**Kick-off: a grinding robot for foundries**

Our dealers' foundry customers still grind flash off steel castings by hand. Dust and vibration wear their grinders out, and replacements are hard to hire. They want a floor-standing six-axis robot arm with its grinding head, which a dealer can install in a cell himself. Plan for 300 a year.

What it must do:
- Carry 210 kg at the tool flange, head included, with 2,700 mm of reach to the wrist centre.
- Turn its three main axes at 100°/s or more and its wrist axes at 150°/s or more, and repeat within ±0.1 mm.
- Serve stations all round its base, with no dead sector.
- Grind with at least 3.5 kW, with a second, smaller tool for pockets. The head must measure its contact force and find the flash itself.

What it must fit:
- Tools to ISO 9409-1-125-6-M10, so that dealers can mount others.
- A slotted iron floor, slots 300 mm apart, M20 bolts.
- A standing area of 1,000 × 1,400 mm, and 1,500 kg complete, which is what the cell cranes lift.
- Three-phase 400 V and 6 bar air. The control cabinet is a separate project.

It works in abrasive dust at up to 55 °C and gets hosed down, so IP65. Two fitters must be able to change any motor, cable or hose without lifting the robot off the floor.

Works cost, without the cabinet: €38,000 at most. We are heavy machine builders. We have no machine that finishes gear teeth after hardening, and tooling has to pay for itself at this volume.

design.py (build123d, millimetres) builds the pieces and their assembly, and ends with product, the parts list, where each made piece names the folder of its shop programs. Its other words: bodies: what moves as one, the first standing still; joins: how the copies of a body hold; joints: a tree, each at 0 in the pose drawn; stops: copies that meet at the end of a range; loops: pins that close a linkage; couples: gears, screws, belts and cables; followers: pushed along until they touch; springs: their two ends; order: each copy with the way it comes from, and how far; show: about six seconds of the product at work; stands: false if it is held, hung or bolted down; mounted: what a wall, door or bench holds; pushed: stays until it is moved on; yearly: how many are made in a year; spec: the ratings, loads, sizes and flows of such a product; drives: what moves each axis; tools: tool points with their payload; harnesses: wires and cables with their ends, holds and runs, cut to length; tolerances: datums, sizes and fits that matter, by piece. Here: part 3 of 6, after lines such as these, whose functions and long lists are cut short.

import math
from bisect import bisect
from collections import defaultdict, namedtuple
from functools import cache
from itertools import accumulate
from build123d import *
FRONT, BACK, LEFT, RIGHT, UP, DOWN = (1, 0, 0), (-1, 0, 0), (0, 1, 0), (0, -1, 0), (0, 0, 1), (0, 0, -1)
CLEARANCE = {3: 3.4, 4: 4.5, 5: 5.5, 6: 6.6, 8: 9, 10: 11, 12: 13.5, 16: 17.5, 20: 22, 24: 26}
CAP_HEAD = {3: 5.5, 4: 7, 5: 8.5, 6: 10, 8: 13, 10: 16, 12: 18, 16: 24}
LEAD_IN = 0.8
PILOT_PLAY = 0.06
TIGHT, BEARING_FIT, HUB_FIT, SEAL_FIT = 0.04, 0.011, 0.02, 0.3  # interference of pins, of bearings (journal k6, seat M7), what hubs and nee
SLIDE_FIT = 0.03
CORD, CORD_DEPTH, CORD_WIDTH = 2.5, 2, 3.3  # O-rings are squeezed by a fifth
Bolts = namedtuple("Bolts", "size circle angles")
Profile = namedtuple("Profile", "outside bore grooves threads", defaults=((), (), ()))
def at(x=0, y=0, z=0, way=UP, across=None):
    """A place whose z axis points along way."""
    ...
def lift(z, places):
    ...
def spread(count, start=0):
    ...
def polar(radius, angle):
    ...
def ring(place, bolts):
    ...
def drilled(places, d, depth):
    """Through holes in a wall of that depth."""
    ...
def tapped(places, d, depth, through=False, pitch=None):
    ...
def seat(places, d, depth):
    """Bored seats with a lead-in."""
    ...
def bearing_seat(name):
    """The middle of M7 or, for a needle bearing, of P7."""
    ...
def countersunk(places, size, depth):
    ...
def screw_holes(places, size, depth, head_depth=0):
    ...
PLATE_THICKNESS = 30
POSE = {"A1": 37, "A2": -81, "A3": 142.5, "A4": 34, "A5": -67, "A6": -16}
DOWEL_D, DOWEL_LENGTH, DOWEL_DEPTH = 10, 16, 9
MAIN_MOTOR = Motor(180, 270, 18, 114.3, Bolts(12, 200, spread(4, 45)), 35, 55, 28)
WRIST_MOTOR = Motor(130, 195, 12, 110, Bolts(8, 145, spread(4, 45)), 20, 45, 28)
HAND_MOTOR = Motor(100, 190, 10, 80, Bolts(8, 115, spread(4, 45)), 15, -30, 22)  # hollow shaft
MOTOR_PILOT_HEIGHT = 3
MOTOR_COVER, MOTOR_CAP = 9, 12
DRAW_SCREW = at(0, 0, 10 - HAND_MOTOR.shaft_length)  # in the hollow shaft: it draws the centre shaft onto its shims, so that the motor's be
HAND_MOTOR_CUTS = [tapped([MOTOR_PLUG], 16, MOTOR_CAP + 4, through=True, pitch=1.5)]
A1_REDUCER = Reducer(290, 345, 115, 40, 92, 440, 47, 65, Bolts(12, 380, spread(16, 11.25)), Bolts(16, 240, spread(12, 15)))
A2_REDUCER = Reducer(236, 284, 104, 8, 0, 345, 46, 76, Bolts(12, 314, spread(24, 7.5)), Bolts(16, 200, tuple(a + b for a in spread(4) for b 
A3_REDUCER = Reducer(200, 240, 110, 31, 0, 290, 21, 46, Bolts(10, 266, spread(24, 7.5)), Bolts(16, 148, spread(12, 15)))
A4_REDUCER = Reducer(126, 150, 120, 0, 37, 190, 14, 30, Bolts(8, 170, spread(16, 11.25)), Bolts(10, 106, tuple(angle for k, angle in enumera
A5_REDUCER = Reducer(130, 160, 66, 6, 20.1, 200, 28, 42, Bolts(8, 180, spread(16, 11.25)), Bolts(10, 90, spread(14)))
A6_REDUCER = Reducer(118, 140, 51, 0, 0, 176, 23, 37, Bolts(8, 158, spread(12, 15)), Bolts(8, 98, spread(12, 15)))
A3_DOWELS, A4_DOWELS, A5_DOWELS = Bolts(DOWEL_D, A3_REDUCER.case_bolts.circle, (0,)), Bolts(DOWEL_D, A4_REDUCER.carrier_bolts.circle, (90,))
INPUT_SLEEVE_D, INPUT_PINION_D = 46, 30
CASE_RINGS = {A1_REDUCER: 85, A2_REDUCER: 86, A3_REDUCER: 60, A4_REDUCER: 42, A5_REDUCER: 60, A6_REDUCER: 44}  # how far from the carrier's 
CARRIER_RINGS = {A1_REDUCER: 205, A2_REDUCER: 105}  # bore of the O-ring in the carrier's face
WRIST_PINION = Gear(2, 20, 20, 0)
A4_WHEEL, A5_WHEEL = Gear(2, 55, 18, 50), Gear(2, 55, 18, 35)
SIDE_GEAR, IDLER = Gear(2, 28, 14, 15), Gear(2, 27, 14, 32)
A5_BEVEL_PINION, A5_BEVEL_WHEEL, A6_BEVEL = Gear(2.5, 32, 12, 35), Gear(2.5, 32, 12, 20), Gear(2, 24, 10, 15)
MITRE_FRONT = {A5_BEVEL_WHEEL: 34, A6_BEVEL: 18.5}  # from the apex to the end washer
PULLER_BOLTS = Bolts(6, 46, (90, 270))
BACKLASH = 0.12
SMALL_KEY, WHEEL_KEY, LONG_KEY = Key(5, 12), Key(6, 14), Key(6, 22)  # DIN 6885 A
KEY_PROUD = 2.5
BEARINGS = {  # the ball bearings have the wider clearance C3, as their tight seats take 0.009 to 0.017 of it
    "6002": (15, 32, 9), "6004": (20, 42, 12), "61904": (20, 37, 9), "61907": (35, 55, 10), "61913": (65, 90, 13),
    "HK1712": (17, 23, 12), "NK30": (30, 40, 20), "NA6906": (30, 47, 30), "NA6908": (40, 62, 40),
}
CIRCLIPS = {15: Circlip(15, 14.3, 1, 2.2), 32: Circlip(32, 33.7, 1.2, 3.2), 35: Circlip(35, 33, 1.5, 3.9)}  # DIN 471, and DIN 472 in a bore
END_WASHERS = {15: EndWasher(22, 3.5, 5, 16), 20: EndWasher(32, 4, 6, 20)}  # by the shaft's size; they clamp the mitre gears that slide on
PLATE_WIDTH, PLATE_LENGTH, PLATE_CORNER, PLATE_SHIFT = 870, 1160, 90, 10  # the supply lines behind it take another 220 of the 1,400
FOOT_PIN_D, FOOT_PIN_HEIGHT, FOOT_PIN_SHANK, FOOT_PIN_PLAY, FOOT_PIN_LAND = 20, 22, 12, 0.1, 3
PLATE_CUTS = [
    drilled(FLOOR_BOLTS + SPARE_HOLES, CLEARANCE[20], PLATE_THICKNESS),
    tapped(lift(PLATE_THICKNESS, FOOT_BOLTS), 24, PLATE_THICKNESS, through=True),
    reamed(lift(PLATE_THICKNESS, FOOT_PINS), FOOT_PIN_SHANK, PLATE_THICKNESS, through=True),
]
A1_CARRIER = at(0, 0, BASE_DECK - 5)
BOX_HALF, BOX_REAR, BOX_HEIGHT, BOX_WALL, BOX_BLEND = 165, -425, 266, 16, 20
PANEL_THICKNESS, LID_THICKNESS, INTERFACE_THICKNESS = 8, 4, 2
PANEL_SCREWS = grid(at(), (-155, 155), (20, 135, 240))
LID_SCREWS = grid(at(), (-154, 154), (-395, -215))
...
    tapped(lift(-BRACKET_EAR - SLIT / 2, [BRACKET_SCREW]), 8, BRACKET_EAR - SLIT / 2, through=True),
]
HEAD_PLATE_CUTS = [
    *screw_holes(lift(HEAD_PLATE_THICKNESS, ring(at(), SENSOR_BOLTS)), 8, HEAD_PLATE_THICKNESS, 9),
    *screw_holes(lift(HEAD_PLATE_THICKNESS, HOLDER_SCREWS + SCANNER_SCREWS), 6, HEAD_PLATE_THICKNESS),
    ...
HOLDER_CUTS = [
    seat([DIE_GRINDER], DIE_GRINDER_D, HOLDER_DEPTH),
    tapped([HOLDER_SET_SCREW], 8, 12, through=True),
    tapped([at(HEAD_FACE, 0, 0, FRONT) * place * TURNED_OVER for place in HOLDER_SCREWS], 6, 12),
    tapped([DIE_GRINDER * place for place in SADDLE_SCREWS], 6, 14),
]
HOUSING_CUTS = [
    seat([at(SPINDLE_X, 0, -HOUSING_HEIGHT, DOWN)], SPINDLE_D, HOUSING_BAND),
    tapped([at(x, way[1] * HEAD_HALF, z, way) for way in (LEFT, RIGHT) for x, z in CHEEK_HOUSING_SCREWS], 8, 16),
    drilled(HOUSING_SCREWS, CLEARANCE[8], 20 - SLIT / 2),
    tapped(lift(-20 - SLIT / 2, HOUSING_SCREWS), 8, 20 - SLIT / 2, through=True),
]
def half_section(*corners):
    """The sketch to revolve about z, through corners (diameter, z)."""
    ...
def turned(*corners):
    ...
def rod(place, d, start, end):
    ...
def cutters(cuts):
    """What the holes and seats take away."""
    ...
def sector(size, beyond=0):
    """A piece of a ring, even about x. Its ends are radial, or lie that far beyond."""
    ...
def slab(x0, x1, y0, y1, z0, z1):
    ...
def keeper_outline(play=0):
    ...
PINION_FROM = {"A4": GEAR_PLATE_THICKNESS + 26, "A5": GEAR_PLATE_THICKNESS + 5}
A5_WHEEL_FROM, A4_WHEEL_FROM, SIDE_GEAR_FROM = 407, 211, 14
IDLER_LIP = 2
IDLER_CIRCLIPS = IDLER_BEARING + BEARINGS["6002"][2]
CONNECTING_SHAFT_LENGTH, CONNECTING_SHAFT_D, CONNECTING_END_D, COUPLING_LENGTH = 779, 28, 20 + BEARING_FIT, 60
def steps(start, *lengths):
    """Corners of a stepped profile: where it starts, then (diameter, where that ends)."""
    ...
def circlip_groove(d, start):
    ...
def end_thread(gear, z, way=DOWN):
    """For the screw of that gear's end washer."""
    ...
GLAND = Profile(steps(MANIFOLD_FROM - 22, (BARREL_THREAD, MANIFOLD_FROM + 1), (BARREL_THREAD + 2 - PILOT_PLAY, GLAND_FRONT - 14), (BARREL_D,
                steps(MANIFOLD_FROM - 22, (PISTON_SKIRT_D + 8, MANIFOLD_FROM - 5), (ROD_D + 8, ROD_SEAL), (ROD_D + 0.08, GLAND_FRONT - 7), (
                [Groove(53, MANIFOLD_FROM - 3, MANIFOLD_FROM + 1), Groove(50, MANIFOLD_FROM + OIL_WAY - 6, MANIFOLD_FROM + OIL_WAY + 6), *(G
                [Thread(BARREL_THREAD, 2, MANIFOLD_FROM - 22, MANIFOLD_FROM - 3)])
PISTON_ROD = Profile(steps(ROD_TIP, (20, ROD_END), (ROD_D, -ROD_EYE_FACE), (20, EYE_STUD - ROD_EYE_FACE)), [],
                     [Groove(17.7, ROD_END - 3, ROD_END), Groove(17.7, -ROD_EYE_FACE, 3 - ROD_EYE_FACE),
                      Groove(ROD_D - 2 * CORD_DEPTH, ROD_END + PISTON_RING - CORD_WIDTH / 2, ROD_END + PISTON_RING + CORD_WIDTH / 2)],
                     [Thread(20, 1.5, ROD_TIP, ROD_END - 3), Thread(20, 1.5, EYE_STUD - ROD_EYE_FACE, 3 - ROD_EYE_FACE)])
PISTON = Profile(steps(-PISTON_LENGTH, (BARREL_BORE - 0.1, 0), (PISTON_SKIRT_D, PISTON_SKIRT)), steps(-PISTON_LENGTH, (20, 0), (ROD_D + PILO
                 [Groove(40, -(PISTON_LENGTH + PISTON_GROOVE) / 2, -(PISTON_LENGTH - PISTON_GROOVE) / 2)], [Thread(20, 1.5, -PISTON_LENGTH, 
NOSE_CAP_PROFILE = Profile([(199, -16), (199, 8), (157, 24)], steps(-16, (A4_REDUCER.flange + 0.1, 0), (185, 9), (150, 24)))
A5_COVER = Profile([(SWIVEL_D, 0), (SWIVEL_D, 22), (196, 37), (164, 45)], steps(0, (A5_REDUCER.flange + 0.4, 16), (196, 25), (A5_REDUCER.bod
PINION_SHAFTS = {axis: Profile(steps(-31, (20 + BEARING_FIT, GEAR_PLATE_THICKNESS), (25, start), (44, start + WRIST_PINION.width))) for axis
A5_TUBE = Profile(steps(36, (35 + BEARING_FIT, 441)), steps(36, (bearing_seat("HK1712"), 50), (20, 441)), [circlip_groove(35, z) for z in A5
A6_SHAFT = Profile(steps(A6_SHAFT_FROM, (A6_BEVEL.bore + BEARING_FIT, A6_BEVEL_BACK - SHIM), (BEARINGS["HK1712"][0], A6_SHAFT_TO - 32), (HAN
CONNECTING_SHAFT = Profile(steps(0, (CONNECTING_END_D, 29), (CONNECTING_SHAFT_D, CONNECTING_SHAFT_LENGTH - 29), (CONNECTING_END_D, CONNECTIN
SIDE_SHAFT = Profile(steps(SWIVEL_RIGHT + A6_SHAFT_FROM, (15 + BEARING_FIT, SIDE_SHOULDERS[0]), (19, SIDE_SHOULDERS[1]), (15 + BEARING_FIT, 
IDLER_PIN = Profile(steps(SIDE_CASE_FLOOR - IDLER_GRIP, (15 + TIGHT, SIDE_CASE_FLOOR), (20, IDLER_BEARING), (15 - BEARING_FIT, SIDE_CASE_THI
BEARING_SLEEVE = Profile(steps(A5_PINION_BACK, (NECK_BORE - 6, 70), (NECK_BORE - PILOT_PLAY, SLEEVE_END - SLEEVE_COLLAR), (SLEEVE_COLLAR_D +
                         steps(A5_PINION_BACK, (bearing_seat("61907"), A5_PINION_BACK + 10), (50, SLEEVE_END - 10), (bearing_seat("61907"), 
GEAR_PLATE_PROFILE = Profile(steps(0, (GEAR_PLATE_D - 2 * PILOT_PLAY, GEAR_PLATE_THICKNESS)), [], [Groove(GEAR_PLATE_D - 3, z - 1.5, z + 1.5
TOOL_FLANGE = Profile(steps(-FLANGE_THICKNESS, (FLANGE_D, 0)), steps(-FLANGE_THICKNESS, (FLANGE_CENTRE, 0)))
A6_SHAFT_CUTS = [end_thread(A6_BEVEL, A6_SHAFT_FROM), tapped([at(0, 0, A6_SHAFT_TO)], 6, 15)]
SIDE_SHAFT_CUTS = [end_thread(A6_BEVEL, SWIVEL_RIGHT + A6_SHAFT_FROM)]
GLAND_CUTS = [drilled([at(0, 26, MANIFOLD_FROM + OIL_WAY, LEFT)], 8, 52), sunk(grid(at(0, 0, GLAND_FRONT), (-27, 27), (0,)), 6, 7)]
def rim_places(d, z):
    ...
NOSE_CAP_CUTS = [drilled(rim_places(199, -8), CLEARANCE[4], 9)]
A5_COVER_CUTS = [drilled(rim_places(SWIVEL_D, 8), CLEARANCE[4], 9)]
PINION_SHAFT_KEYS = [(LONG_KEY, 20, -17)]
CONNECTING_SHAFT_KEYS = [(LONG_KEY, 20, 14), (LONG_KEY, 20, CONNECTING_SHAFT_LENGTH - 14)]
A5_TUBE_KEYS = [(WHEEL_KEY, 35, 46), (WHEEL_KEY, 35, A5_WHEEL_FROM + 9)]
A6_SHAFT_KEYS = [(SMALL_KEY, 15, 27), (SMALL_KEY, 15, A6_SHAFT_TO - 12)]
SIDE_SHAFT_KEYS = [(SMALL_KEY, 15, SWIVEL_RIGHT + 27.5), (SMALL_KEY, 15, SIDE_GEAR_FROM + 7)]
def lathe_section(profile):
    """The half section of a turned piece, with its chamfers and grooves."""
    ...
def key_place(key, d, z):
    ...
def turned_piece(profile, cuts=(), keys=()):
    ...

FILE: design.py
def make_rod_guide():
    return turned_piece(GLAND, GLAND_CUTS)


def make_piston_rod():
    return turned_piece(PISTON_ROD)


def make_piston():
    return turned_piece(PISTON)


def make_nose_cap():
    return turned_piece(NOSE_CAP_PROFILE, NOSE_CAP_CUTS)


def make_a5_cover():
    return turned_piece(A5_COVER, A5_COVER_CUTS)


def make_hollow_shaft():
    return turned_piece(A5_TUBE, keys=A5_TUBE_KEYS)


@cache
def make_side_shaft():
    return turned_piece(SIDE_SHAFT, SIDE_SHAFT_CUTS, SIDE_SHAFT_KEYS)


def make_idler_pin():
    return turned_piece(IDLER_PIN)


def make_bearing_sleeve():
    return turned_piece(BEARING_SLEEVE)


def make_gear_plate():
    return turned_piece(GEAR_PLATE_PROFILE, GEAR_PLATE_CUTS)


def make_tool_flange():
    return turned_piece(TOOL_FLANGE, FLANGE_CUTS)


@cache
def make_connecting_shaft():
    return turned_piece(CONNECTING_SHAFT, keys=CONNECTING_SHAFT_KEYS)


def make_centre_shaft():
    return turned_piece(A6_SHAFT, A6_SHAFT_CUTS, A6_SHAFT_KEYS)


# ---- Gears: involute teeth of 20 degrees


def half_tooth(module, teeth, radius, backlash=BACKLASH):
    """Half the angle that a tooth spans at that radius."""
    pitch, pressure = module * teeth / 2, math.radians(20)
    here = math.acos(min(pitch * math.cos(pressure) / radius, 1))
    return math.degrees((math.pi * module / 2 - backlash) / (2 * pitch) + math.tan(pressure) - pressure - math.tan(here) + here)


def tooth_gaps(gear):
    pitch, half = gear.module * gear.teeth / 2, 180 / gear.teeth
    root = pitch - 1.25 * gear.module
    radii = [pitch + gear.module * k for k in (-0.85, -0.4, 0, 0.5, 1.1)]
    flank = [(radius, half - half_tooth(gear.module, gear.teeth, radius)) for radius in radii]
    with BuildSketch() as gap:
        with BuildLine():
            for side in (1, -1):
                rise = Spline(*[polar(radius, side * angle) for radius, angle in flank])
                TangentArc(rise @ 0, polar(root, side * flank[0][1] * 0.35), tangent=-(rise % 0))
            Line(polar(root, flank[0][1] * 0.35), polar(root, -flank[0][1] * 0.35))
            Line(polar(*flank[-1]), polar(flank[-1][0], -flank[-1][1]))
        make_face()
    with BuildSketch() as gaps:
        with PolarLocations(0, gear.teeth, half):
            add(gap.sketch)
    return gaps.sketch


def keyway(key, d, start, end):
    return slab(0, d / 2 + KEY_PROUD + 0.2, -key.width / 2, key.width / 2, start, end)


def gear_blank(gear):
    outside = steps(0, (gear.module * (gear.teeth + 2), gear.width))
    if gear is IDLER:  # its bearing sits in an M7 bore, between a lip and a circlip
        return Profile(outside, steps(0, (gear.bore - 4, IDLER_LIP), (bearing_seat("6002"), gear.width)), [circlip_groove(gear.bore, IDLER_CIRCLIPS - SIDE_GEAR_FROM)])
    return Profile(outside, steps(0, (gear.bore - HUB_FIT, gear.width)))


def spur_gear(gear, key=None):
    with BuildPart() as wheel:
        revolve(lathe_section(gear_blank(gear)), Axis.Z)
        extrude(tooth_gaps(gear), gear.width, dir=UP, mode=Mode.SUBTRACT)
        if key:
            add(keyway(key, gear.bore, 0, gear.width), mode=Mode.SUBTRACT)
    return wheel.part


def make_a4_wheel():
    return spur_gear(A4_WHEEL, WHEEL_KEY)


def make_a5_wheel():
    return spur_gear(A5_WHEEL, WHEEL_KEY)


@cache
def make_side_gear():
    return spur_gear(SIDE_GEAR, SMALL_KEY)


def make_idler_gear():
    return spur_gear(IDLER)


def pinion_shaft(axis):
    with BuildPart() as shaft:
        add(turned_piece(PINION_SHAFTS[axis], keys=PINION_SHAFT_KEYS))
        extrude(Pos(0, 0, PINION_FROM[axis]) * tooth_gaps(WRIST_PINION), WRIST_PINION.width, dir=UP, mode=Mode.SUBTRACT)
    return shaft.part


def make_a4_pinion_shaft():
    return pinion_shaft("A4")


def make_a5_pinion_shaft():
    return pinion_shaft("A5")


# ---- Milled pieces


def side_case_outline():
    with BuildSketch() as outline:
        with Locations((SIDE_CASE_REAR, 0)):
            Rectangle(SIDE_CASE_FRONT - SIDE_CASE_REAR, 2 * SIDE_CASE_HALF, align=(Align.MIN, Align.CENTER))
        fillet(outline.vertices().group_by(Axis.X)[0], 52)
        fillet(outline.vertices().group_by(Axis.X)[-1], 24)
    return outline.sketch


def gear_room(width=GEAR_ROOM_WIDTH, z=SIDE_CASE_FLOOR):
    with BuildSketch(Plane((CROSS_SHAFT_X / 2, 0, z))) as outline:
        SlotCenterToCenter(CROSS_SHAFT_X, width)
    return outline.sketch


def side_hub_outline():
    with BuildSketch() as outline:
        Circle(SIDE_HUB_D / 2)
        with Locations((CROSS_SHAFT_X / 2, 0)):
            Circle(IDLER_BOSS_D / 2)
        fillet(outline.vertices().filter_by(lambda corner: abs(corner.Y) > 1), 12)
    return outline.sketch


def side_pilot_outline():
    with BuildSketch() as outline:
        with Locations((CROSS_SHAFT_X, 0)):
            SlotOverall(CROSS_BORE - PILOT_PLAY, SIDE_PILOT_WIDTH, rotation=90)
    return outline.sketch


def make_spur_gear_housing():
    with BuildPart() as housing:
        extrude(side_case_outline(), SIDE_CASE_THICKNESS)
        extrude(side_hub_outline(), SIDE_HUB, dir=DOWN)
        extrude(side_pilot_outline(), SIDE_PILOT, dir=DOWN)
        chamfer(housing.edges(Select.LAST).group_by(Axis.Z)[0], LEAD_IN)
        for x, d, height in SIDE_SPIGOTS:
            with BuildSketch(Plane((x, 0, 0))):
                Circle(d / 2)
            extrude(amount=-height)
            if d == SIDE_JOURNAL:
                chamfer(housing.edges(Select.LAST).sort_by(Axis.Z)[0], LEAD_IN)
        extrude(gear_room(), SIDE_CASE_THICKNESS, mode=Mode.SUBTRACT)
        extrude(gear_room(SIDE_RING_WIDTH + SIDE_GROOVE, SIDE_CASE_THICKNESS) - gear_room(SIDE_RING_WIDTH - SIDE_GROOVE, SIDE_CASE_THICKNESS), -CORD_DEPTH, mode=Mode.SUBTRACT)
        add(cutters(SIDE_CASE_CUTS), mode=Mode.SUBTRACT)
    return housing.part


def eye(d, width, face, shank, cuts):
    with BuildPart() as piece:
        with BuildSketch() as outline:
            Circle(d / 2)
            Rectangle(face, shank, align=(Align.MIN, Align.CENTER))
            fillet(outline.vertices().filter_by_position(Axis.X, 1, face - 1), 12)
        extrude(amount=width / 2, both=True)
        add(cutters(cuts), mode=Mode.SUBTRACT)
    return piece.part


def make_rear_eye():
    return eye(REAR_EYE_D, REAR_EYE_WIDTH, REAR_EYE_FACE, BARREL_D, REAR_EYE_CUTS)


def make_rod_eye():
    return eye(ROD_EYE_D, ROD_EYE_WIDTH, ROD_EYE_FACE, ROD_EYE_WIDTH, ROD_EYE_CUTS)


def make_manifold():
    with BuildPart() as manifold:
        with BuildSketch() as outline:
            Rectangle(MANIFOLD_WIDTH, 112)
            Rectangle(44, MANIFOLD_HEIGHT)
            fillet(outline.vertices().filter_by(lambda corner: abs(corner.X) < 30 and abs(corner.Y) < 60), 11)
            fillet(outline.vertices().filter_by(lambda corner: abs(corner.X) > 40 or abs(corner.Y) > 120), 7)
        extrude(amount=MANIFOLD_THICKNESS)
        for cut in MANIFOLD_CUTS:
            add(cutters([cut]), mode=Mode.SUBTRACT)
    return manifold.part


def converter_room(grown=0, z=0):
    with BuildSketch(Plane.XY.offset(z)) as outline:
        RectangleRounded(CONVERTER_LENGTH - 2 * (CONVERTER_WALL - grown), CONVERTER_WIDTH - 2 * (CONVERTER_WALL - grown), 20 + grown)
    return outline.sketch


def make_converter_box():
    with BuildPart() as box:
        with BuildSketch():
            RectangleRounded(CONVERTER_LENGTH, CONVERTER_WIDTH, 6)
        extrude(amount=CONVERTER_HEIGHT)
        extrude(converter_room(z=CONVERTER_FLOOR), CONVERTER_HEIGHT, mode=Mode.SUBTRACT)
        extrude(converter_room(GASKET_WIDTH, CONVERTER_HEIGHT), -GASKET_REBATE, mode=Mode.SUBTRACT)
        add(cutters(CONVERTER_CUTS), mode=Mode.SUBTRACT)
    return box.part

def make_head_plate():
    with BuildPart() as plate:
        with BuildSketch():
            with Locations((0, (HEAD_TOP + HEAD_BOTTOM) / 2)):
                RectangleRounded(2 * HEAD_HALF, HEAD_TOP - HEAD_BOTTOM, 14)
            with Locations((0, 168)):
                RectangleRounded(84, 56, 14, mode=Mode.SUBTRACT)
        extrude(amount=HEAD_PLATE_THICKNESS)
        add(cutters(HEAD_PLATE_CUTS), mode=Mode.SUBTRACT)
    return plate.part


def spindle_holder_outline():
    side = [(HOUSING_REAR, HEAD_HALF), (132, HEAD_HALF), (192, 49), (216, 20), (HOUSING_FRONT, 20)]
    with BuildSketch() as outline:
        Polygon(*[(x, -y) for x, y in side], *side[::-1], align=None)
        fillet(outline.vertices().filter_by_position(Axis.X, 125, 225), 12)
    return outline.sketch


def make_spindle_holder():
    with BuildPart() as holder:
        extrude(spindle_holder_outline(), -HOUSING_HEIGHT)
        add(slab(HOUSING_STEP, HOUSING_FRONT, -HEAD_HALF, HEAD_HALF, HOUSING_BAND - HOUSING_HEIGHT, 0), mode=Mode.SUBTRACT)
        add(rod(at(SPINDLE_X), SPINDLE_D + 4, HOUSING_BAND - HOUSING_HEIGHT, 0), mode=Mode.SUBTRACT)
        add(cutters(HOUSING_CUTS), mode=Mode.SUBTRACT)
        add(slab(SPINDLE_X, HOUSING_FRONT, -SLIT / 2, SLIT / 2, -HOUSING_HEIGHT, 0), mode=Mode.SUBTRACT)
    return holder.part


def make_grinder_holder():
    nose = [(DIE_GRINDER * Pos(x, 0, z)).position for x, z in ((-36, -HOLDER_DEPTH), (36, -HOLDER_DEPTH), (36, 0), (-60, 0))]
    with BuildPart() as holder:
        with BuildSketch(Plane.XZ) as outline:
            Polygon((HEAD_FACE, 208), (85, 208), *[(corner.X, corner.Z) for corner in nose], (100, 290), (HEAD_FACE, 290), align=None)
            fillet(outline.vertices().filter_by_position(Axis.X, 80, 250).filter_by(lambda corner: abs(corner.X - nose[0].X) > 0.1), 11)
        extrude(amount=HOLDER_HALF, both=True)
        for cut in HOLDER_CUTS:
            add(cutters([cut]), mode=Mode.SUBTRACT)
    return holder.part


def saddle_outline():
    with BuildSketch() as outline:
        add(oblong(SADDLE_REAR, SADDLE_FRONT, -SADDLE_HALF, SADDLE_HALF, 3))
        Circle(DIE_GRINDER_D / 2, mode=Mode.SUBTRACT)
    return outline.sketch


def make_grinder_saddle():
    return flat_piece(saddle_outline(), SADDLE_HEIGHT, SADDLE_CUTS)


def hose_bracket_outline():
    with BuildSketch() as outline:
        Circle(BRACKET_D / 2)
        with Locations(Rot(0, 0, BRACKET_ANGLE) * Pos(BRACKET_REACH / 2, 0)):
            SlotCenterToCenter(BRACKET_REACH, BRACKET_WIDTH)
        Rectangle(2 * BRACKET_EAR, BRACKET_TOP, align=(Align.CENTER, Align.MIN))
        fillet(outline.vertices().filter_by(lambda corner: math.hypot(corner.X, corner.Y) < BRACKET_D / 2 + 1 and corner.Y > 1), 12)
        fillet(outline.vertices().filter_by(lambda corner: abs(corner.Y - BRACKET_TOP) < 0.01), 3)
    return outline.sketch


def bracket_notch():
    return oblong(-BRACKET_NOTCH / 2, BRACKET_NOTCH / 2, FLANGE_D / 2 - 15, FLANGE_D / 2 + 14, 6)


def make_hose_bracket():
    with BuildPart() as bracket:
        extrude(hose_bracket_outline(), BRACKET_THICKNESS)
        add(cutters(BRACKET_CUTS), mode=Mode.SUBTRACT)
        extrude(bracket_notch(), BRACKET_THICKNESS, mode=Mode.SUBTRACT)
        add(slab(-SLIT / 2, SLIT / 2, 0, BRACKET_TOP, 0, BRACKET_THICKNESS), mode=Mode.SUBTRACT)
    return bracket.part


# ---- Pieces cut from plate and sheet


def flat_piece(outline, thickness, cuts):
    with BuildPart() as piece:
        extrude(outline, thickness)
        add(cutters(cuts), mode=Mode.SUBTRACT)
    return piece.part


def oblong(left, right, bottom, top, corner):
    with BuildSketch() as outline:
        with Locations(((left + right) / 2, (bottom + top) / 2)):
            RectangleRounded(right - left, top - bottom, corner)
    return outline.sketch


def pierced(places, d, thickness):
    return drilled(lift(thickness, places), d, thickness)


def threaded(places, d, thickness, pitch=None):
    return tapped(lift(thickness, places), d, thickness, through=True, pitch=pitch)


PANEL_CUTS = [
    pierced(PANEL_SCREWS, 7, PANEL_THICKNESS),
    threaded(BLANKING_PLUGS, BLANKING_THREAD, PANEL_THICKNESS, 1.5),
    threaded([DATA_SOCKET, TOOL_POWER_SOCKET, TOOL_DATA_SOCKET], 20, PANEL_THICKNESS, 1.5),
    threaded([PURGE_INLET, COOLING_AIR_INLET], 16, PANEL_THICKNESS, 1.5),
    threaded([GRINDER_AIR_INLET], 22, PANEL_THICKNESS, 1.5),
    threaded([EARTH_STUD], 8, PANEL_THICKNESS),
    threaded([MOTOR_SOCKET * place for place in MOTOR_SOCKET_SCREWS], 4, PANEL_THICKNESS),
]
HATCH_CUTS = [pierced(ring(at(), HATCH_BOLTS), 7, HATCH_THICKNESS), threaded(HATCH_SOCKETS, 20, HATCH_THICKNESS, 1.5), threaded([HATCH_INLET], 16, HATCH_THICKNESS, 1.5)]
CONDUIT_BAR_CUTS = [pierced(CONDUIT_BAR_SCREWS, 9, CONDUIT_BAR_THICKNESS), tapped([BAR_CONDUIT_CLAMP], 12, CONDUIT_BAR_THICKNESS, through=True), tapped([BAR_CABLE_CLAMP], 8, CONDUIT_BAR_THICKNESS, through=True)]
HOSE_BAR_CUTS = [pierced(HOSE_BAR_SCREWS, 9, HOSE_BAR_THICKNESS), tapped([BAR_MAIN_CLAMP], 8, HOSE_BAR_THICKNESS, through=True), tapped([BAR_HOSE_CLAMP], 12, HOSE_BAR_THICKNESS, through=True)]
TRAY_CUTS = [
    pierced(TRAY_SCREWS, CLEARANCE[8], TRAY_THICKNESS),
    pierced([JUNCTION * place for place in JUNCTION_SCREWS], CLEARANCE[6], TRAY_THICKNESS),
    tapped(TRAY_CLAMPS, 12, TRAY_THICKNESS, through=True),
    threaded([Pos(HOSE_COVER_REAR, TRAY_MIDDLE) * place for place in HOSE_COVER_SCREWS], 5, TRAY_THICKNESS),
    threaded([Pos(RETRACTOR.position.X, TRAY_MIDDLE) * place for place in RETRACTOR_SCREWS], 6, TRAY_THICKNESS),
]
JUNCTION_CUTS = [*(threaded([place], d, JUNCTION_THICKNESS, 1.5) for place, d in zip(JUNCTION_PORTS.values(), (25, 16, 22, 16))), tapped(JUNCTION_SCREWS, 6, 15)]
STOP_RING_CUTS = [countersunk(ring(at(0, 0, STOP_RING_THICKNESS), STOP_SCREWS), 8, STOP_RING_THICKNESS)]
STOP_BLOCK_CUTS = [tapped(ring(at(), STOP_SCREWS), 8, 19), tapped(STOP_BUFFERS, 10, 18)]
STOP_DOG_CUTS = [pierced(ring(at(), DOG_BOLTS), CLEARANCE[12], STOP_DOG.height), seat([at(STOP_PIN_RADIUS, 0, STOP_DOG.height)], STOP_PIN_SHANK, STOP_PIN_NOSE + 1)]
SIDE_COVER_CUTS = [countersunk(lift(SIDE_COVER_THICKNESS, SIDE_COVER_SCREWS), 5, SIDE_COVER_THICKNESS)]
KEEPER_CUTS = [countersunk(lift(KEEPER_THICKNESS, KEEPER_SCREWS), 8, KEEPER_THICKNESS)]


def make_floor_plate():
    return flat_piece(oblong(-PLATE_WIDTH / 2, PLATE_WIDTH / 2, PLATE_SHIFT - PLATE_LENGTH / 2, PLATE_SHIFT + PLATE_LENGTH / 2, PLATE_CORNER), PLATE_THICKNESS, PLATE_CUTS)


def make_connector_panel():
    with BuildSketch() as outline:
        add(oblong(-BOX_HALF, BOX_HALF, 4, BOX_HEIGHT, 6))
        with Locations(MOTOR_SOCKET):
            RectangleRounded(*MOTOR_SOCKET_WINDOW, 4, mode=Mode.SUBTRACT)
    return flat_piece(outline.sketch, PANEL_THICKNESS, PANEL_CUTS)


def make_interface_plate():
    holes = [pierced([TOOL_POWER_SOCKET, TOOL_DATA_SOCKET], 20.5, INTERFACE_THICKNESS), pierced([GRINDER_AIR_INLET], 22.5, INTERFACE_THICKNESS), pierced([COOLING_AIR_INLET], 16.5, INTERFACE_THICKNESS)]
    return flat_piece(oblong(*INTERFACE_PLATE, 5), INTERFACE_THICKNESS, holes)


def make_connector_lid():
    with BuildSketch() as outline:
        add(oblong(-BOX_HALF, BOX_HALF, BOX_REAR - PANEL_THICKNESS, -185, 6))
        Circle(RING_D / 2 + 6, mode=Mode.SUBTRACT)
    return flat_piece(outline.sketch, LID_THICKNESS, [pierced(LID_SCREWS, 7, LID_THICKNESS)])


def make_elbow_cover():
    with BuildSketch() as outline:
        Circle(ELBOW_COVER_D / 2)
    return flat_piece(outline.sketch, ELBOW_COVER_THICKNESS, [pierced(ring(at(), ELBOW_COVER_BOLTS), CLEARANCE[4], ELBOW_COVER_THICKNESS)])


def make_arm_hatch():
    with BuildSketch() as outline:
        Circle(HATCH_D / 2)
    return flat_piece(outline.sketch, HATCH_THICKNESS, HATCH_CUTS)


def make_pin_keeper():
    with BuildSketch() as outline:
        add(keeper_outline())
        with Locations(*[(KEEPER_SHIFT + side * KEEPER_LENGTH / 2, 0) for side in (1, -1)]):
            SlotOverall(2 * KEEPER_NOTCH, KEEPER_NOTCH, mode=Mode.SUBTRACT)
    return flat_piece(outline.sketch, KEEPER_THICKNESS, KEEPER_CUTS)


def make_side_cover():
    with BuildPart() as cover:
        extrude(side_case_outline(), SIDE_COVER_THICKNESS)
        chamfer(cover.edges().group_by(Axis.Z)[-1], SIDE_COVER_EDGE)
        add(cutters(SIDE_COVER_CUTS), mode=Mode.SUBTRACT)
    return cover.part


def make_stop_ring():
    with BuildSketch() as outline:
        Circle(STOP_RING_D / 2)
        Circle(STOP_RING_BORE / 2, mode=Mode.SUBTRACT)
    return flat_piece(outline.sketch, STOP_RING_THICKNESS, STOP_RING_CUTS)


def make_stop_block():
    with BuildPart() as block:
        extrude(sector(STOP_BLOCK), STOP_BLOCK.height, dir=DOWN)
        extrude(sector(STOP_NOSE), STOP_NOSE.height, dir=UP)
        add(cutters(STOP_BLOCK_CUTS), mode=Mode.SUBTRACT)
    return block.part


def make_stop_dog():
    return flat_piece(sector(STOP_DOG), STOP_DOG.height, STOP_DOG_CUTS)


def make_rating_plate():
    with BuildPart() as plate:
        extrude(oblong(-50, 50, -30, 30, 4), 2)
    return plate.part


def make_converter_lid():
    outline = oblong(-CONVERTER_LENGTH / 2, CONVERTER_LENGTH / 2, -CONVERTER_WIDTH / 2, CONVERTER_WIDTH / 2, 6)
    return flat_piece(outline, CONVERTER_LID, [pierced(CONVERTER_LID_SCREWS, CLEARANCE[4], CONVERTER_LID)])


def make_converter_gasket():
    with BuildPart() as gasket:
        extrude(converter_room(GASKET_WIDTH), GASKET_THICKNESS)
        extrude(converter_room(-1), GASKET_THICKNESS, mode=Mode.SUBTRACT)
    return gasket.part


def make_converter_board():
    outline = oblong(-BOARD_LENGTH / 2, BOARD_LENGTH / 2, -BOARD_WIDTH / 2, BOARD_WIDTH / 2, BOARD_CORNER)
    return flat_piece(outline, BOARD_THICKNESS, [pierced(BOARD_SCREWS, BOARD_HOLE, BOARD_THICKNESS)])


def make_conduit_bar():
    return flat_piece(oblong(-CONDUIT_BAR_WIDTH / 2, CONDUIT_BAR_WIDTH / 2, BAR_CONDUIT_CLAMP.position.Y - 24, 16, 12), CONDUIT_BAR_THICKNESS, CONDUIT_BAR_CUTS)


def make_hose_bar():
    return flat_piece(oblong(-HOSE_BAR_WIDTH / 2, HOSE_BAR_WIDTH / 2, BAR_HOSE_CLAMP.position.Y - 20, BAR_MAIN_CLAMP.position.Y + 20, 12), HOSE_BAR_THICKNESS, HOSE_BAR_CUTS)


def make_hose_tray():
    return flat_piece(oblong(TRAY_REAR, TRAY_FRONT, TRAY_MIDDLE - HOSE_COVER_BRIM, TRAY_MIDDLE + HOSE_COVER_BRIM, 8), TRAY_THICKNESS, TRAY_CUTS)


def make_junction_plate():
    return flat_piece(oblong(-JUNCTION_HALF, JUNCTION_HALF, -JUNCTION_DROP, 0, 5), JUNCTION_THICKNESS, JUNCTION_CUTS)


def make_hose_cover():
    outer, top = HOSE_COVER_HALF + HOOD_THICKNESS, HOSE_COVER_HEIGHT + HOOD_THICKNESS
    half = [(HOSE_COVER_HALF, HOSE_COVER_HEIGHT), (HOSE_COVER_HALF, 0), (HOSE_COVER_BRIM, 0), (HOSE_COVER_BRIM, HOOD_THICKNESS), (outer, HOOD_THICKNESS), (outer, top)]
    with BuildPart() as cover:
        with BuildSketch(Plane.YZ) as section:
            Polygon(*half, *[(-y, z) for y, z in half[::-1]], align=None)
            for bends, radius in (((half[0], half[4]), HOOD_RADIUS), ((half[1], half[5]), HOOD_RADIUS + HOOD_THICKNESS)):
                fillet(section.vertices().filter_by(lambda corner: (abs(round(corner.X)), round(corner.Y)) in bends), radius)
        extrude(amount=HOSE_COVER_LENGTH)
        add(cutters([pierced(HOSE_COVER_SCREWS, CLEARANCE[5], HOOD_THICKNESS)]), mode=Mode.SUBTRACT)
    return cover.part


@cache
def make_cheek_plate():
    with BuildSketch() as outline:
        Polygon(*CHEEK_OUTLINE[::-1], align=None)
        fillet(outline.vertices(), 5)
    return flat_piece(outline.sketch, CHEEK_THICKNESS, [pierced([Pos(x, z) for x, z in CHEEK_PLATE_SCREWS + CHEEK_HOUSING_SCREWS], CLEARANCE[8], CHEEK_THICKNESS)])


def make_spindle_hood():
    with BuildPart() as hood:
        with BuildSketch(Plane.YZ.offset(HOOD_REAR)):
            with Locations((0, -HOOD_DROP)):
                RectangleRounded(2 * (HOOD_HALF + HOOD_THICKNESS), 2 * (HOOD_DROP + HOOD_THICKNESS), HOOD_RADIUS + HOOD_THICKNESS)
                RectangleRounded(2 * HOOD_HALF, 2 * HOOD_DROP, HOOD_RADIUS, mode=Mode.SUBTRACT)
                Rectangle(4 * HOOD_HALF, 2 * HOOD_DROP, align=(Align.CENTER, Align.MAX), mode=Mode.SUBTRACT)
        extrude(amount=HOOD_LENGTH)
        add(cutters([pierced(HOOD_SCREWS, CLEARANCE[6], HOOD_THICKNESS)]), mode=Mode.SUBTRACT)
    return hood.part


# ---- Bought parts, modelled to their outer sizes


def screw(size, length, head, socket):
    """A shank under a revolved head, with a hexagon socket of that width across flats."""
    top = head[-1][1]
    with BuildPart() as piece:
        revolve(half_section((0, -length), (size - 1.2, -length), (size, 0.6 - length), *head, (0, top)), Axis.Z)
        with BuildSketch(Plane.XY.offset(top)):
            RegularPolygon(socket / 2, 6, major_radius=False)
        extrude(amount=-0.4 * size, mode=Mode.SUBTRACT)
    return piece.part


@cache
def make_cap_screw(size, length):
    head = CAP_HEAD[size]
    return screw(size, length, [(size, 0), (head, 0), (head, 0.9 * size), (head - 0.2 * size, size)], round(0.8 * size))


@cache
def make_button_screw(size, length):
    head = {4: 7.6, 5: 9.5, 6: 10.5, 8: 14}[size]
    return screw(size, length, [(size, 0), (head, 0), (head, 0.1 * size), (0.8 * head, 0.36 * size), (0.5 * head, 0.55 * size)], 0.62 * size)


@cache
def make_countersunk_screw(size, length):
    return screw(size, length, [(size, -0.62 * size), (2.24 * size, 0)], round(0.64 * size))


def hexagon(across, height, z=0):
    with BuildPart() as prism:
        with BuildSketch(Plane.XY.offset(z)):
            RegularPolygon(across / 2, 6, major_radius=False)
        extrude(amount=height)
    return prism.part


@cache
def make_hexagon_bolt(size, length):
    with BuildPart() as bolt:
        add([hexagon(1.5 * size, 0.625 * size), rod(at(), size, -length, 0)])
    return bolt.part


@cache
def make_ring(bore, outside, width):
    """Washers and plain rings."""
    return turned((bore, 0), (outside, 0), (outside, width), (bore, width))


def make_bearing_ring(name, outer):
    bore, outside, width = BEARINGS[name]
    race = bore + 0.32 * (outside - bore)
    if not outer:
        return make_ring(bore, race, width)
    rim = outside - 0.32 * (outside - bore)  # the cage lies back from the rings' faces
    return turned((rim, 0), (outside, 0), (outside, width), (rim, width), (rim, width - 0.5), (race + 0.1, width - 0.5), (race + 0.1, 0.5), (rim, 0.5))


def make_floating_ring(name, outer):
    """A ring of a bearing whose inner ring only the balls hold endwise; their row is one with the outer ring"""
    bore, outside, width = BEARINGS[name]
    pitch, ball = (bore + outside) / 2, 0.3 * (outside - bore)
    with BuildPart() as race:
        add(make_bearing_ring(name, outer))
        with Locations((0, 0, width / 2)):
            Torus(pitch / 2, ball / 2 if outer else ball / 2 + 0.05, mode=Mode.ADD if outer else Mode.SUBTRACT)
    return race.part


def make_needle_bearing(name):
    bore, outside, width = BEARINGS[name]
    return make_ring(bore + SLIDE_FIT, outside, width)


@cache
def make_circlip(d):
    _, groove, thickness, height = CIRCLIPS[d]
    way = -1 if groove > d else 1
    with BuildPart() as circlip:
        with BuildSketch():
            inner, outer = sorted((groove / 2, groove / 2 + way * height))
            Circle(outer)
            Circle(inner, mode=Mode.SUBTRACT)
            Rectangle(d, 3, align=(Align.MIN, Align.CENTER), mode=Mode.SUBTRACT)
            with Locations(*[polar(groove / 2 + way * 0.9 * height, side * math.degrees((3.4 + 1.2 * height) / groove)) for side in (1, -1)]):
                Circle(0.5 * height)
                Circle(0.25 * height, mode=Mode.SUBTRACT)
        extrude(amount=thickness)
    return circlip.part


@cache
def make_end_washer(washer):
    with BuildPart() as piece:
        add(rod(at(), washer.d, -washer.thickness, 0))
        add(cutters([countersunk([at()], washer.screw, washer.thickness)]), mode=Mode.SUBTRACT)
    return piece.part


def make_seal_race(bore, outside, width):
    """The lip goes on over the lead-in at its upper end."""
    return turned((bore - HUB_FIT, 0), (outside, 0), (outside, width - 2), (outside - 1.6, width), (bore - HUB_FIT, width))


def make_v_ring():
    """It grips the cable tube, and its lip is drawn into the column's deck."""
    bore = CABLE_TUBE_D - 0.6
    return turned((bore, 3), (94, 3), (100, -0.3), (102, -0.3), (96, 4), (102, 4), (98, 9), (bore, 9))


@cache
def make_tube_liner():
    with BuildPart() as liner:
        add(turned((70, -10), (CABLE_TUBE_BORE + SEAL_FIT, -10), (CABLE_TUBE_BORE + SEAL_FIT, 0), (CABLE_TUBE_D, 0), (CABLE_TUBE_D, 6), (70, 6)))
        fillet(liner.edges().group_by(Axis.Z)[-1].sort_by(SortBy.RADIUS)[0], 9)
    return liner.part


def make_locating_pin(flat_sided):
    with BuildPart() as pin:
        head = FOOT_PIN_D - FOOT_PIN_PLAY
        add(turned((0, 0), (head, 0), (head, FOOT_PIN_HEIGHT - 6), (head - 3, FOOT_PIN_HEIGHT), (0, FOOT_PIN_HEIGHT)))
        if flat_sided:
            half = [(FOOT_PIN_LAND / 2, -FOOT_PIN_D / 2), (0.4 * FOOT_PIN_D, 0), (FOOT_PIN_LAND / 2, FOOT_PIN_D / 2)]
            with BuildSketch():
                Polygon(*half, *[(-x, -y) for x, y in half], align=None)
            extrude(amount=FOOT_PIN_HEIGHT, mode=Mode.INTERSECT)
        add(rod(at(), FOOT_PIN_SHANK + HUB_FIT, -FOOT_PIN_SHANK, 0))
    return pin.part


@cache
def make_flange_nut():
    with BuildPart() as nut:
        add([hexagon(13, 8), turned((0, 0), (17, 0), (17, 1.2), (13, 2.2), (0, 2.2))])
        add(rod(at(), 8, 0, 8), mode=Mode.SUBTRACT)
    return nut.part


@cache
def make_grease_nipple():
    with BuildPart() as nipple:
        add([hexagon(7, 3), turned((0, -5.5), (6, -5.5), (6, 3), (4.5, 5), (6.5, 7), (4.5, 10), (0, 10))])
    return nipple.part


def make_retractor_frame():
    with BuildPart() as frame:
        add([slab(x, x + RETRACTOR_END, -109, 109, 0, RETRACTOR_HEIGHT) for x in (0, RETRACTOR_LENGTH - RETRACTOR_END)])
        add([rod(place, RETRACTOR_ROD_D - PILOT_PLAY, 0, RETRACTOR_LENGTH) for place in RETRACTOR_RODS])
        add([slab(0, RETRACTOR_LENGTH, y - 9, y + 9, 8, RETRACTOR_HEIGHT) for y in {place.position.Y for place in RETRACTOR_SCREWS}], mode=Mode.SUBTRACT)
        add(cutters([pierced(RETRACTOR_SCREWS, CLEARANCE[6], 8)]), mode=Mode.SUBTRACT)
    return frame.part


def make_retractor_shoe():
    level, groove = CLAMP_SIZES["Hose clamp"].height, WRIST_CONDUIT_D / 2 + 3.5
    with BuildPart() as shoe:
        with BuildSketch(Plane.YZ.offset(SHOE_CENTRE)):
            with Locations((0, level)):
                Rectangle(SHOE_RADIUS + groove + 3, 2 * groove + 8, align=(Align.MIN, Align.CENTER))
            with Locations((SHOE_RADIUS, level)):
                Circle(groove, mode=Mode.SUBTRACT)
            with Locations((0, level - groove + 2)):
                Rectangle(SHOE_RADIUS - groove - 5, 3 * groove, align=(Align.MIN, Align.MIN), mode=Mode.SUBTRACT)
        revolve(axis=Axis((SHOE_CENTRE, 0, 0), UP), revolution_arc=180)
        add(slab(RETRACTOR_END, RETRACTOR_LENGTH - RETRACTOR_END - RETRACTOR_STROKE, -36, 36, 2, level - groove - 4))
        for place in RETRACTOR_RODS:
            add(place * turned((0, 0), *steps(0, (RETRACTOR_ROD_D, SPRING_SEAT), (21, RETRACTOR_LENGTH)), (0, RETRACTOR_LENGTH)), mode=Mode.SUBTRACT)
    return shoe.part


def make_lip_seal(shaft, outside, width):
    """A radial seal; its lip is drawn into the shaft."""
    heel, lip = shaft + 0.2 * (outside - shaft), shaft - 0.1 * (outside - shaft) if shaft < 40 else shaft - 1.6
    return turned((heel, 0), (outside, 0), (outside, width), (heel, width), (lip, 0.6 * width), (lip, 0.4 * width))


@cache
def make_o_ring(bore, cord):
    with BuildPart() as o_ring:
        Torus((bore + cord) / 2, cord / 2)
    return o_ring.part


def make_cover_o_ring():
    groove = gear_room(SIDE_RING_WIDTH, 0).face().outer_wire()
    with BuildPart() as o_ring:
        with BuildSketch(Plane(groove @ 0, z_dir=groove % 0)):
            Circle(CORD / 2)
        sweep(path=groove)
    return o_ring.part


@cache
def make_key(key):
    with BuildPart() as piece:
        with BuildSketch():
            SlotOverall(key.length, key.width)
        extrude(amount=key.width)
    return piece.part


@cache
def make_coupling(sliding):
    with BuildPart() as coupling:
        add(make_ring(WRIST_MOTOR.shaft - HUB_FIT, 32, COUPLING_LENGTH))
        if sliding:
            add(rod(at(), WRIST_MOTOR.shaft + SLIDE_FIT, 0, COUPLING_LENGTH / 2), mode=Mode.SUBTRACT)
        add(keyway(LONG_KEY, WRIST_MOTOR.shaft, 0, COUPLING_LENGTH), mode=Mode.SUBTRACT)
    return coupling.part


@cache
def make_mitre_gear(gear, back, hub, key):
    """A straight bevel gear of 45 degrees; the cone's apex is the origin."""
    module, pitch = gear.module, gear.module * gear.teeth / 2
    cone, teeth = pitch * math.sqrt(2), gear.teeth * math.sqrt(2)
    toe = 1 - gear.width / cone
    tip, heel = (2 * pitch + math.sqrt(2) * module, pitch - module / math.sqrt(2)), (2 * pitch - 4 * module, pitch + 2 * module)
    flank = [polar(cone + k * module, 180 / teeth - half_tooth(module, teeth, cone + k * module, 0.2)) for k in (-1.25, -0.6, 0, 0.6, 1.15)]
    back_cone = Plane((0, 0, 2 * pitch), (1, 0, -1), (1, 0, 1))
    corners = [back_cone.from_local_coords((x, side * y)) for side in (1, -1) for x, y in flank[::side]]
    gap = Solid.make_loft([Wire.make_polygon([corner * size for corner in corners]) for size in (toe - 0.05, 1.05)], ruled=True)
    web = toe * heel[1]
    if gear in MITRE_FRONT:
        bore, front, nose = gear.bore + SLIDE_FIT, MITRE_FRONT[gear], END_WASHERS[gear.bore].d + 2
        inside = [(bore + 2 * LEAD_IN, back), (bore, back - LEAD_IN), (bore, front), (nose, front), (nose, web)]
    else:
        inside = [(gear.bore - HUB_FIT, back), (gear.bore - HUB_FIT, web)]
    with BuildPart() as mitre:
        revolve(half_section(*inside, (toe * heel[0], web), (toe * tip[0], toe * tip[1]), tip, heel, (hub, heel[1]), (hub, back)), Axis.Z)
        with PolarLocations(0, gear.teeth, 180 / gear.teeth):
            add(gap, mode=Mode.SUBTRACT)
        add(keyway(key, gear.bore, 0, back), mode=Mode.SUBTRACT)
        if gear is A5_BEVEL_WHEEL:
            add(cutters([tapped(ring(at(0, 0, web, DOWN), PULLER_BOLTS), PULLER_BOLTS.size, heel[1] - web, through=True)]), mode=Mode.SUBTRACT)
    return mitre.part


# Servomotors for 5,000 rpm, with sealed shafts: z = 0 is the flange's face, and the shaft points to -z. Sockets: the mouths for power and for the resolver.
SOCKETS = {
    MAIN_MOTOR: [at(34, MAIN_MOTOR.side / 2 + 26, MAIN_MOTOR.length - z, FRONT) for z in (68, 26)],
    WRIST_MOTOR: [at(x, WRIST_MOTOR.side / 2 + 38, WRIST_MOTOR.length - 56, DOWN) for x in (-22, 22)],
    HAND_MOTOR: [at(-14, y, HAND_MOTOR.length + 20) for y in (-26, 26)],
}


def motor_inside(motor):
    """What lies in a motor's housing, each as (bore, outside, from, to)."""
    journal, side, length = motor.shaft + 12, motor.side, motor.length
    return {"front bearing": (journal, journal + 28, 8, 24), "stack": (journal, 0.56 * side, 36, 0.58 * length), "brake": (journal + 1, 0.7 * side, 0.62 * length, 0.74 * length),
            "rear bearing": (journal, journal + 28, 0.76 * length, 0.76 * length + 16), "resolver": (journal + 1, journal + 26, length - 24, length - 6)}


@cache
def make_motor_stator(motor):
    notch = motor.side - math.sqrt(0.5) * motor.bolts.circle + CAP_HEAD[motor.bolts.size] + 8
    seam = motor.length - MOTOR_COVER
    with BuildPart() as stator:
        for start, end, less in ((motor.flange, 0.2 * motor.length, 0), (0.2 * motor.length, 0.6 * motor.length, 5), (0.6 * motor.length, seam, 0), (seam, seam + 1.5, 2), (seam + 1.5, motor.length, 0)):
            with BuildSketch(Plane.XY.offset(start)):
                Rectangle(motor.side - less, motor.side - less)
                with GridLocations(motor.side, motor.side, 2, 2):
                    RectangleRounded(notch, notch, 10, mode=Mode.SUBTRACT)
            extrude(amount=end - start)
        chamfer(stator.edges().group_by(Axis.Z)[-1], 3)
        with BuildSketch():
            RectangleRounded(motor.side, motor.side, 0.1 * motor.side)
        extrude(amount=motor.flange)
        add([rod(at(), motor.pilot - PILOT_PLAY, -MOTOR_PILOT_HEIGHT, 0), rod(at(), 0.28 * motor.side, motor.length, motor.length + MOTOR_CAP)])
        add([place * make_cap_screw(5, 8) for place in ring(at(0, 0, motor.length), Bolts(5, 0.8 * motor.side, spread(4)))])
        for mouth in SOCKETS[motor]:
            add(rod(mouth, motor.socket, -22 if motor is HAND_MOTOR else -48, 0))
            if motor is not HAND_MOTOR:
                elbow = (mouth * Pos(0, 0, -34)).position
                add(slab(elbow.X - 16, elbow.X + 16, motor.side / 2 - 4, elbow.Y + 8, elbow.Z - 16, elbow.Z + 16))
        add(rod(at(), motor.shaft + 13, -MOTOR_PILOT_HEIGHT, motor.length - 4), mode=Mode.SUBTRACT)
        add([rod(at(), outside, start, end) for _, outside, start, end in motor_inside(motor).values()], mode=Mode.SUBTRACT)
        add(cutters([pierced(ring(at(), motor.bolts), CLEARANCE[motor.bolts.size], motor.flange)]), mode=Mode.SUBTRACT)
        if motor is HAND_MOTOR:
            add(cutters(HAND_MOTOR_CUTS), mode=Mode.SUBTRACT)
    return stator.part


@cache
def make_motor_rotor(motor):
    journal, outside, start, end = motor_inside(motor)["stack"]
    with BuildPart() as rotor:
        add([rod(at(), journal - PILOT_PLAY, 0, motor.length - 5), rod(at(), outside - 2, start + 0.2, end - 0.2)])
        if motor.shaft_length > 0:
            add([rod(at(), motor.shaft, -motor.shaft_length, 0), key_place(LONG_KEY, motor.shaft, 14 - motor.shaft_length) * make_key(LONG_KEY)])
        else:
            add([rod(at(), motor.shaft + SLIDE_FIT, 0, -motor.shaft_length), keyway(SMALL_KEY, motor.shaft, 0, -motor.shaft_length)], mode=Mode.SUBTRACT)
            add([rod(at(), CLEARANCE[6], 0, motor.length), rod(DRAW_SCREW, 13, 0, motor.length)], mode=Mode.SUBTRACT)
    return rotor.part


def make_motor_part(motor, name):
    bore, outside, start, end = motor_inside(motor)[name]
    return make_ring(bore, outside, round(end - start, 3))

def pin_slots(face, pins, depth=DOWEL_DEPTH, play=SLIDE_FIT):
    """Radial slots: the pins clock a reducer, and its pilot alone centres it."""
    with BuildPart() as slots:
        for angle in pins.angles:
            with BuildSketch(Plane(face * Rot(0, 0, angle) * Pos(pins.circle / 2, 0))):
                SlotOverall(pins.size + 1.5, pins.size + play)
            extrude(amount=-depth)
    return slots.part


# Cycloidal reducers: z = 0 is the carrier's face. Their discs, pins and crankshafts stay undrawn.
CASE_MOUTH, A5_SCREW_SEAT = 8, 48
A1_INPUT = (A1_CARRIER.inverse() * A1_MOTOR).position
A3_INPUT = (A3_CARRIER.inverse() * A3_MOTOR).position
OIL_WINDOWS = {reducer: drilled(ring(at(0, 0, reducer.length), Bolts(0, reducer.carrier - 30, spread(4))), 20, reducer.back) for reducer in (A2_REDUCER, A3_REDUCER)}
CASE_CUTS = {
    A1_REDUCER: [drilled([at(A1_INPUT.X, A1_INPUT.Y, A1_REDUCER.length)], INPUT_SLEEVE_D + 2, A1_REDUCER.back)],
    A2_REDUCER: [OIL_WINDOWS[A2_REDUCER]],
    A3_REDUCER: [OIL_WINDOWS[A3_REDUCER], drilled([at(A3_INPUT.X, A3_INPUT.Y, A3_REDUCER.length)], INPUT_PINION_D + 2, A3_REDUCER.back)],
    A4_REDUCER: [tapped(rim_places(A4_REDUCER.flange, A4_REDUCER.flange_from + 8), 4, 10)],
    A5_REDUCER: [tapped(rim_places(A5_REDUCER.flange, A5_REDUCER.flange_from + 8), 4, 10), drilled(ring(at(0, 0, A5_REDUCER.length) * Rot(0, 0, -POSE["A5"]), A5_REDUCER.carrier_bolts), 17, A5_REDUCER.back)],
}
CARRIER_CUTS = {
    A1_REDUCER: [tapped(ring(TURNED_OVER, A1_REDUCER.carrier_bolts), 16, 29)],
    A2_REDUCER: [tapped(ring(TURNED_OVER, A2_REDUCER.carrier_bolts), 16, 29), drilled([TURNED_OVER], INPUT_SLEEVE_D + 2, A2_REDUCER.length)],
    A3_REDUCER: [tapped(ring(TURNED_OVER, A3_REDUCER.carrier_bolts), 16, 29)],
    A4_REDUCER: [*screw_holes(ring(at(0, 0, A4_REDUCER.length), A4_REDUCER.carrier_bolts), 10, A4_REDUCER.length, 55), drilled([at(0, 0, 205)], A4_WHEEL.bore + 0.1, 185.5)],
    A5_REDUCER: [*screw_holes(ring(at(0, 0, A5_REDUCER.length), A5_REDUCER.carrier_bolts), 10, A5_REDUCER.length, A5_REDUCER.length - A5_SCREW_SEAT)],
    A6_REDUCER: [tapped(ring(TURNED_OVER, A6_REDUCER.carrier_bolts), 8, 14), drilled([at(0, 0, A6_REDUCER.length)], A6_BEVEL.bore + 0.1, 43.5)],
}
CASE_SLOTS = {
    A1_REDUCER: (at(0, 0, A1_REDUCER.flange_to), Bolts(STOP_PIN_D, 2 * STOP_PIN_RADIUS, (-90,)), A1_REDUCER.flange_to - A1_REDUCER.flange_from, 0),
    A3_REDUCER: (at(0, 0, A3_REDUCER.flange_to), A3_DOWELS),
}
CARRIER_SLOTS = {A4_REDUCER: (Rot(0, 0, 180) * TURNED_OVER, A4_DOWELS), A5_REDUCER: (TURNED_OVER, A5_DOWELS)}
CARRIER_SPIGOTS = {A4_REDUCER: (SLEEVE_COLLAR_D, 5), A5_REDUCER: (BEARINGS["6004"][1], 3.4), A6_REDUCER: (FLANGE_CENTRE, 6)}
SPIGOT_RECESSES = {A4_REDUCER: 50, A5_REDUCER: 32}  # they clear what turns with the shaft
SUN_GEARS = {A4_REDUCER: (64, 90, 104), A5_REDUCER: (32, 40, 52), A6_REDUCER: (26, 8, 20)}
INPUT_ENDS = {A4_REDUCER: (20, A4_WHEEL_FROM + A4_WHEEL.width), A5_REDUCER: (-40, 65), A6_REDUCER: (8, 67)}
INPUT_SHOULDERS = {A4_REDUCER: (60, 206, A4_WHEEL_FROM), A5_REDUCER: (25, -4, -2), A6_REDUCER: (20, A6_REDUCER.length - 0.8, A6_REDUCER.length + 1)}
INPUT_CUTS = {A5_REDUCER: [end_thread(A5_BEVEL_WHEEL, INPUT_ENDS[A5_REDUCER][0])], A6_REDUCER: [end_thread(A6_BEVEL, INPUT_ENDS[A6_REDUCER][1], UP)]}


def reducer_inside(reducer):
    """Outside diameter and width of the seal and the two main bearings, and where each begins."""
    end = reducer.length - reducer.back - 1
    width = round(0.16 * end)
    return round(reducer.carrier + 0.6 * (reducer.body - reducer.carrier)), width, (CASE_MOUTH + 1, CASE_MOUTH + width + 3, end - width - 2)


def make_reducer_case(reducer):
    outside, width, starts = reducer_inside(reducer)
    body = reducer.body - PILOT_PLAY
    with BuildPart() as case:
        add(turned((reducer.hollow, CASE_MOUTH), *steps(CASE_MOUTH, (body, reducer.flange_from), (reducer.flange, reducer.flange_to), (body, reducer.length)), (reducer.hollow, reducer.length)))
        add(rod(at(), reducer.carrier + 1, 0, reducer.length - reducer.back), mode=Mode.SUBTRACT)
        add([rod(at(), outside, start, start + width) for start in starts], mode=Mode.SUBTRACT)
        add(Pos(0, 0, CASE_RINGS[reducer] - CORD_WIDTH / 2) * make_ring(reducer.body - 2 * CORD_DEPTH, reducer.body, CORD_WIDTH), mode=Mode.SUBTRACT)
        holes = drilled(ring(at(0, 0, reducer.flange_to), reducer.case_bolts), CLEARANCE[reducer.case_bolts.size], reducer.flange_to - reducer.flange_from)
        add(cutters([holes, *CASE_CUTS.get(reducer, [])]), mode=Mode.SUBTRACT)
        if reducer in CASE_SLOTS:
            add(pin_slots(*CASE_SLOTS[reducer]), mode=Mode.SUBTRACT)
    return case.part


def make_reducer_carrier(reducer):
    with BuildPart() as carrier:
        add(rod(at(), reducer.carrier - PILOT_PLAY, 0, reducer.length - reducer.back - 1))
        if reducer is A4_REDUCER:
            add(rod(at(), 76, 100, 205))  # neck that carries the input sleeve
        if reducer in CARRIER_SPIGOTS:
            d, height = CARRIER_SPIGOTS[reducer]
            add(rod(at(), d - PILOT_PLAY, -height, 0))
            d, start, end = SUN_GEARS[reducer]
            add(rod(at(), d + 1, start - 0.2, end + 0.2), mode=Mode.SUBTRACT)
        if reducer in SPIGOT_RECESSES:
            add(rod(at(), SPIGOT_RECESSES[reducer], -height, 2 - height), mode=Mode.SUBTRACT)
        if reducer in CARRIER_SLOTS:
            add(pin_slots(*CARRIER_SLOTS[reducer]), mode=Mode.SUBTRACT)
        if reducer in CARRIER_RINGS:
            outside = CARRIER_RINGS[reducer] + 2 * CORD
            add(make_ring(outside - 2 * CORD_WIDTH, outside, CORD_DEPTH), mode=Mode.SUBTRACT)
        if reducer.hollow:
            add(rod(at(), reducer.hollow, -10, 210), mode=Mode.SUBTRACT)
        add(cutters(CARRIER_CUTS[reducer]), mode=Mode.SUBTRACT)
    return carrier.part


def make_main_bearing(reducer):
    return make_ring(reducer.carrier, *reducer_inside(reducer)[:2])


def make_reducer_seal(reducer):
    return make_lip_seal(reducer.carrier, *reducer_inside(reducer)[:2])


def make_input_pinion(length, blend=0):
    """The case-hardened and ground input gear of a main reducer, whose keyed sleeve is shrunk on the motor's shaft."""
    with BuildPart() as pinion:
        add(turned((0, -length), *steps(-length, (INPUT_PINION_D, -62 - blend)), *steps(-62, (INPUT_SLEEVE_D, -8)), (MAIN_MOTOR.shaft - TIGHT, -8), (MAIN_MOTOR.shaft - TIGHT, -MAIN_MOTOR.shaft_length), (0, -MAIN_MOTOR.shaft_length)))
        add(keyway(LONG_KEY, MAIN_MOTOR.shaft, -MAIN_MOTOR.shaft_length, 0), mode=Mode.SUBTRACT)
    return pinion.part


def make_input_shaft(reducer, key, d, key_at):
    """The input shaft of a wrist reducer, with its sun gear, shoulder and key."""
    start, end = INPUT_ENDS[reducer]
    with BuildPart() as shaft:
        add([rod(at(), d + BEARING_FIT, start, end), rod(at(), *SUN_GEARS[reducer]), rod(at(), *INPUT_SHOULDERS[reducer])])
        add(key_place(key, d, key_at) * make_key(key), mode=Mode.ADD if reducer is A4_REDUCER else Mode.SUBTRACT)
        if reducer is A4_REDUCER:
            add(rod(at(), reducer.hollow, start, end), mode=Mode.SUBTRACT)
        else:
            add(cutters(INPUT_CUTS[reducer]), mode=Mode.SUBTRACT)
    return shaft.part


@cache
def make_buffer(d, height, stud, reach):
    return turned((0, -reach), (stud, -reach), (stud, 0), (d, 0), (d, 0.8 * height), (d - 0.4 * height, height), (0, height))


@cache
def make_accumulator():
    with BuildPart() as accumulator:
        with BuildSketch(Plane.XY.offset(22)):
            Circle(ACCUMULATOR_D / 2)
        extrude(amount=ACCUMULATOR_LENGTH - 34)
        fillet(accumulator.edges().filter_by(GeomType.CIRCLE), 40)
        add([hexagon(30, 26), rod(at(), 18, -12, 0), rod(at(), 22, 100, ACCUMULATOR_LENGTH), rod(at(), ACCUMULATOR_D + 3, 87, 95)])
        add(rod(at(), 8, -12, 24), mode=Mode.SUBTRACT)
    return accumulator.part


@cache
def make_fitting(thread, reach, across, d, height, bore=0):
    """A screwed-in fitting: thread, hexagon and a round top."""
    with BuildPart() as fitting:
        add([rod(at(), thread, -reach, 0), hexagon(across, 6), rod(at(), d, 6, height)])
        chamfer(fitting.edges().sort_by(Axis.Z)[-1], 1)
        if bore:
            add(rod(at(), bore, -reach, height), mode=Mode.SUBTRACT)
    return fitting.part


def make_cable_bushing():
    with BuildPart() as bushing:
        barbs = [corner for z in (-18, -9) for corner in ((CABLE_EXIT_D, z), (CABLE_EXIT_D + 3, z + 6), (CABLE_EXIT_D, z + 6))]
        add(turned((0, -18), *barbs, (CABLE_EXIT_D, 0), (74, 0), (70, 4), (0, 4)))
        add(rod(BUSHING_BORE, BUNDLE_D, -40, 40), mode=Mode.SUBTRACT)
    return bushing.part


def make_bellows():
    folds = [corner for z in range(3, 39, 4) for corner in ((36, z), (66, z + 1), (66, z + 3))]
    cuff = ROD_D - 0.4
    return turned((BARREL_D - 0.6, -11), (74, -11), (74, 2), *folds, (36, 39), (30, 41), (30, 49), (cuff, 49), (cuff, 40), (32, 37), (32, 0), (BARREL_D - 0.6, 0))


@cache
def make_blanking_plug():
    with BuildPart() as plug:
        add(turned((0, -8), (BLANKING_THREAD, -8), (BLANKING_THREAD, 0), (40, 0), (40, 3), (36, 5), (0, 5)))
        add(hexagon(10, 4, 1), mode=Mode.SUBTRACT)
    return plug.part


def make_motor_socket():
    with BuildPart() as socket:
        with BuildSketch():
            RectangleRounded(140, 46, 4)
        extrude(amount=5)
        with BuildSketch():
            RectangleRounded(117, 44, 5)
        extrude(amount=28)
        with BuildSketch():
            RectangleRounded(108, 34, 4)
        extrude(amount=-12)
        add(cutters([pierced(MOTOR_SOCKET_SCREWS, CLEARANCE[4], 5)]), mode=Mode.SUBTRACT)
    return socket.part
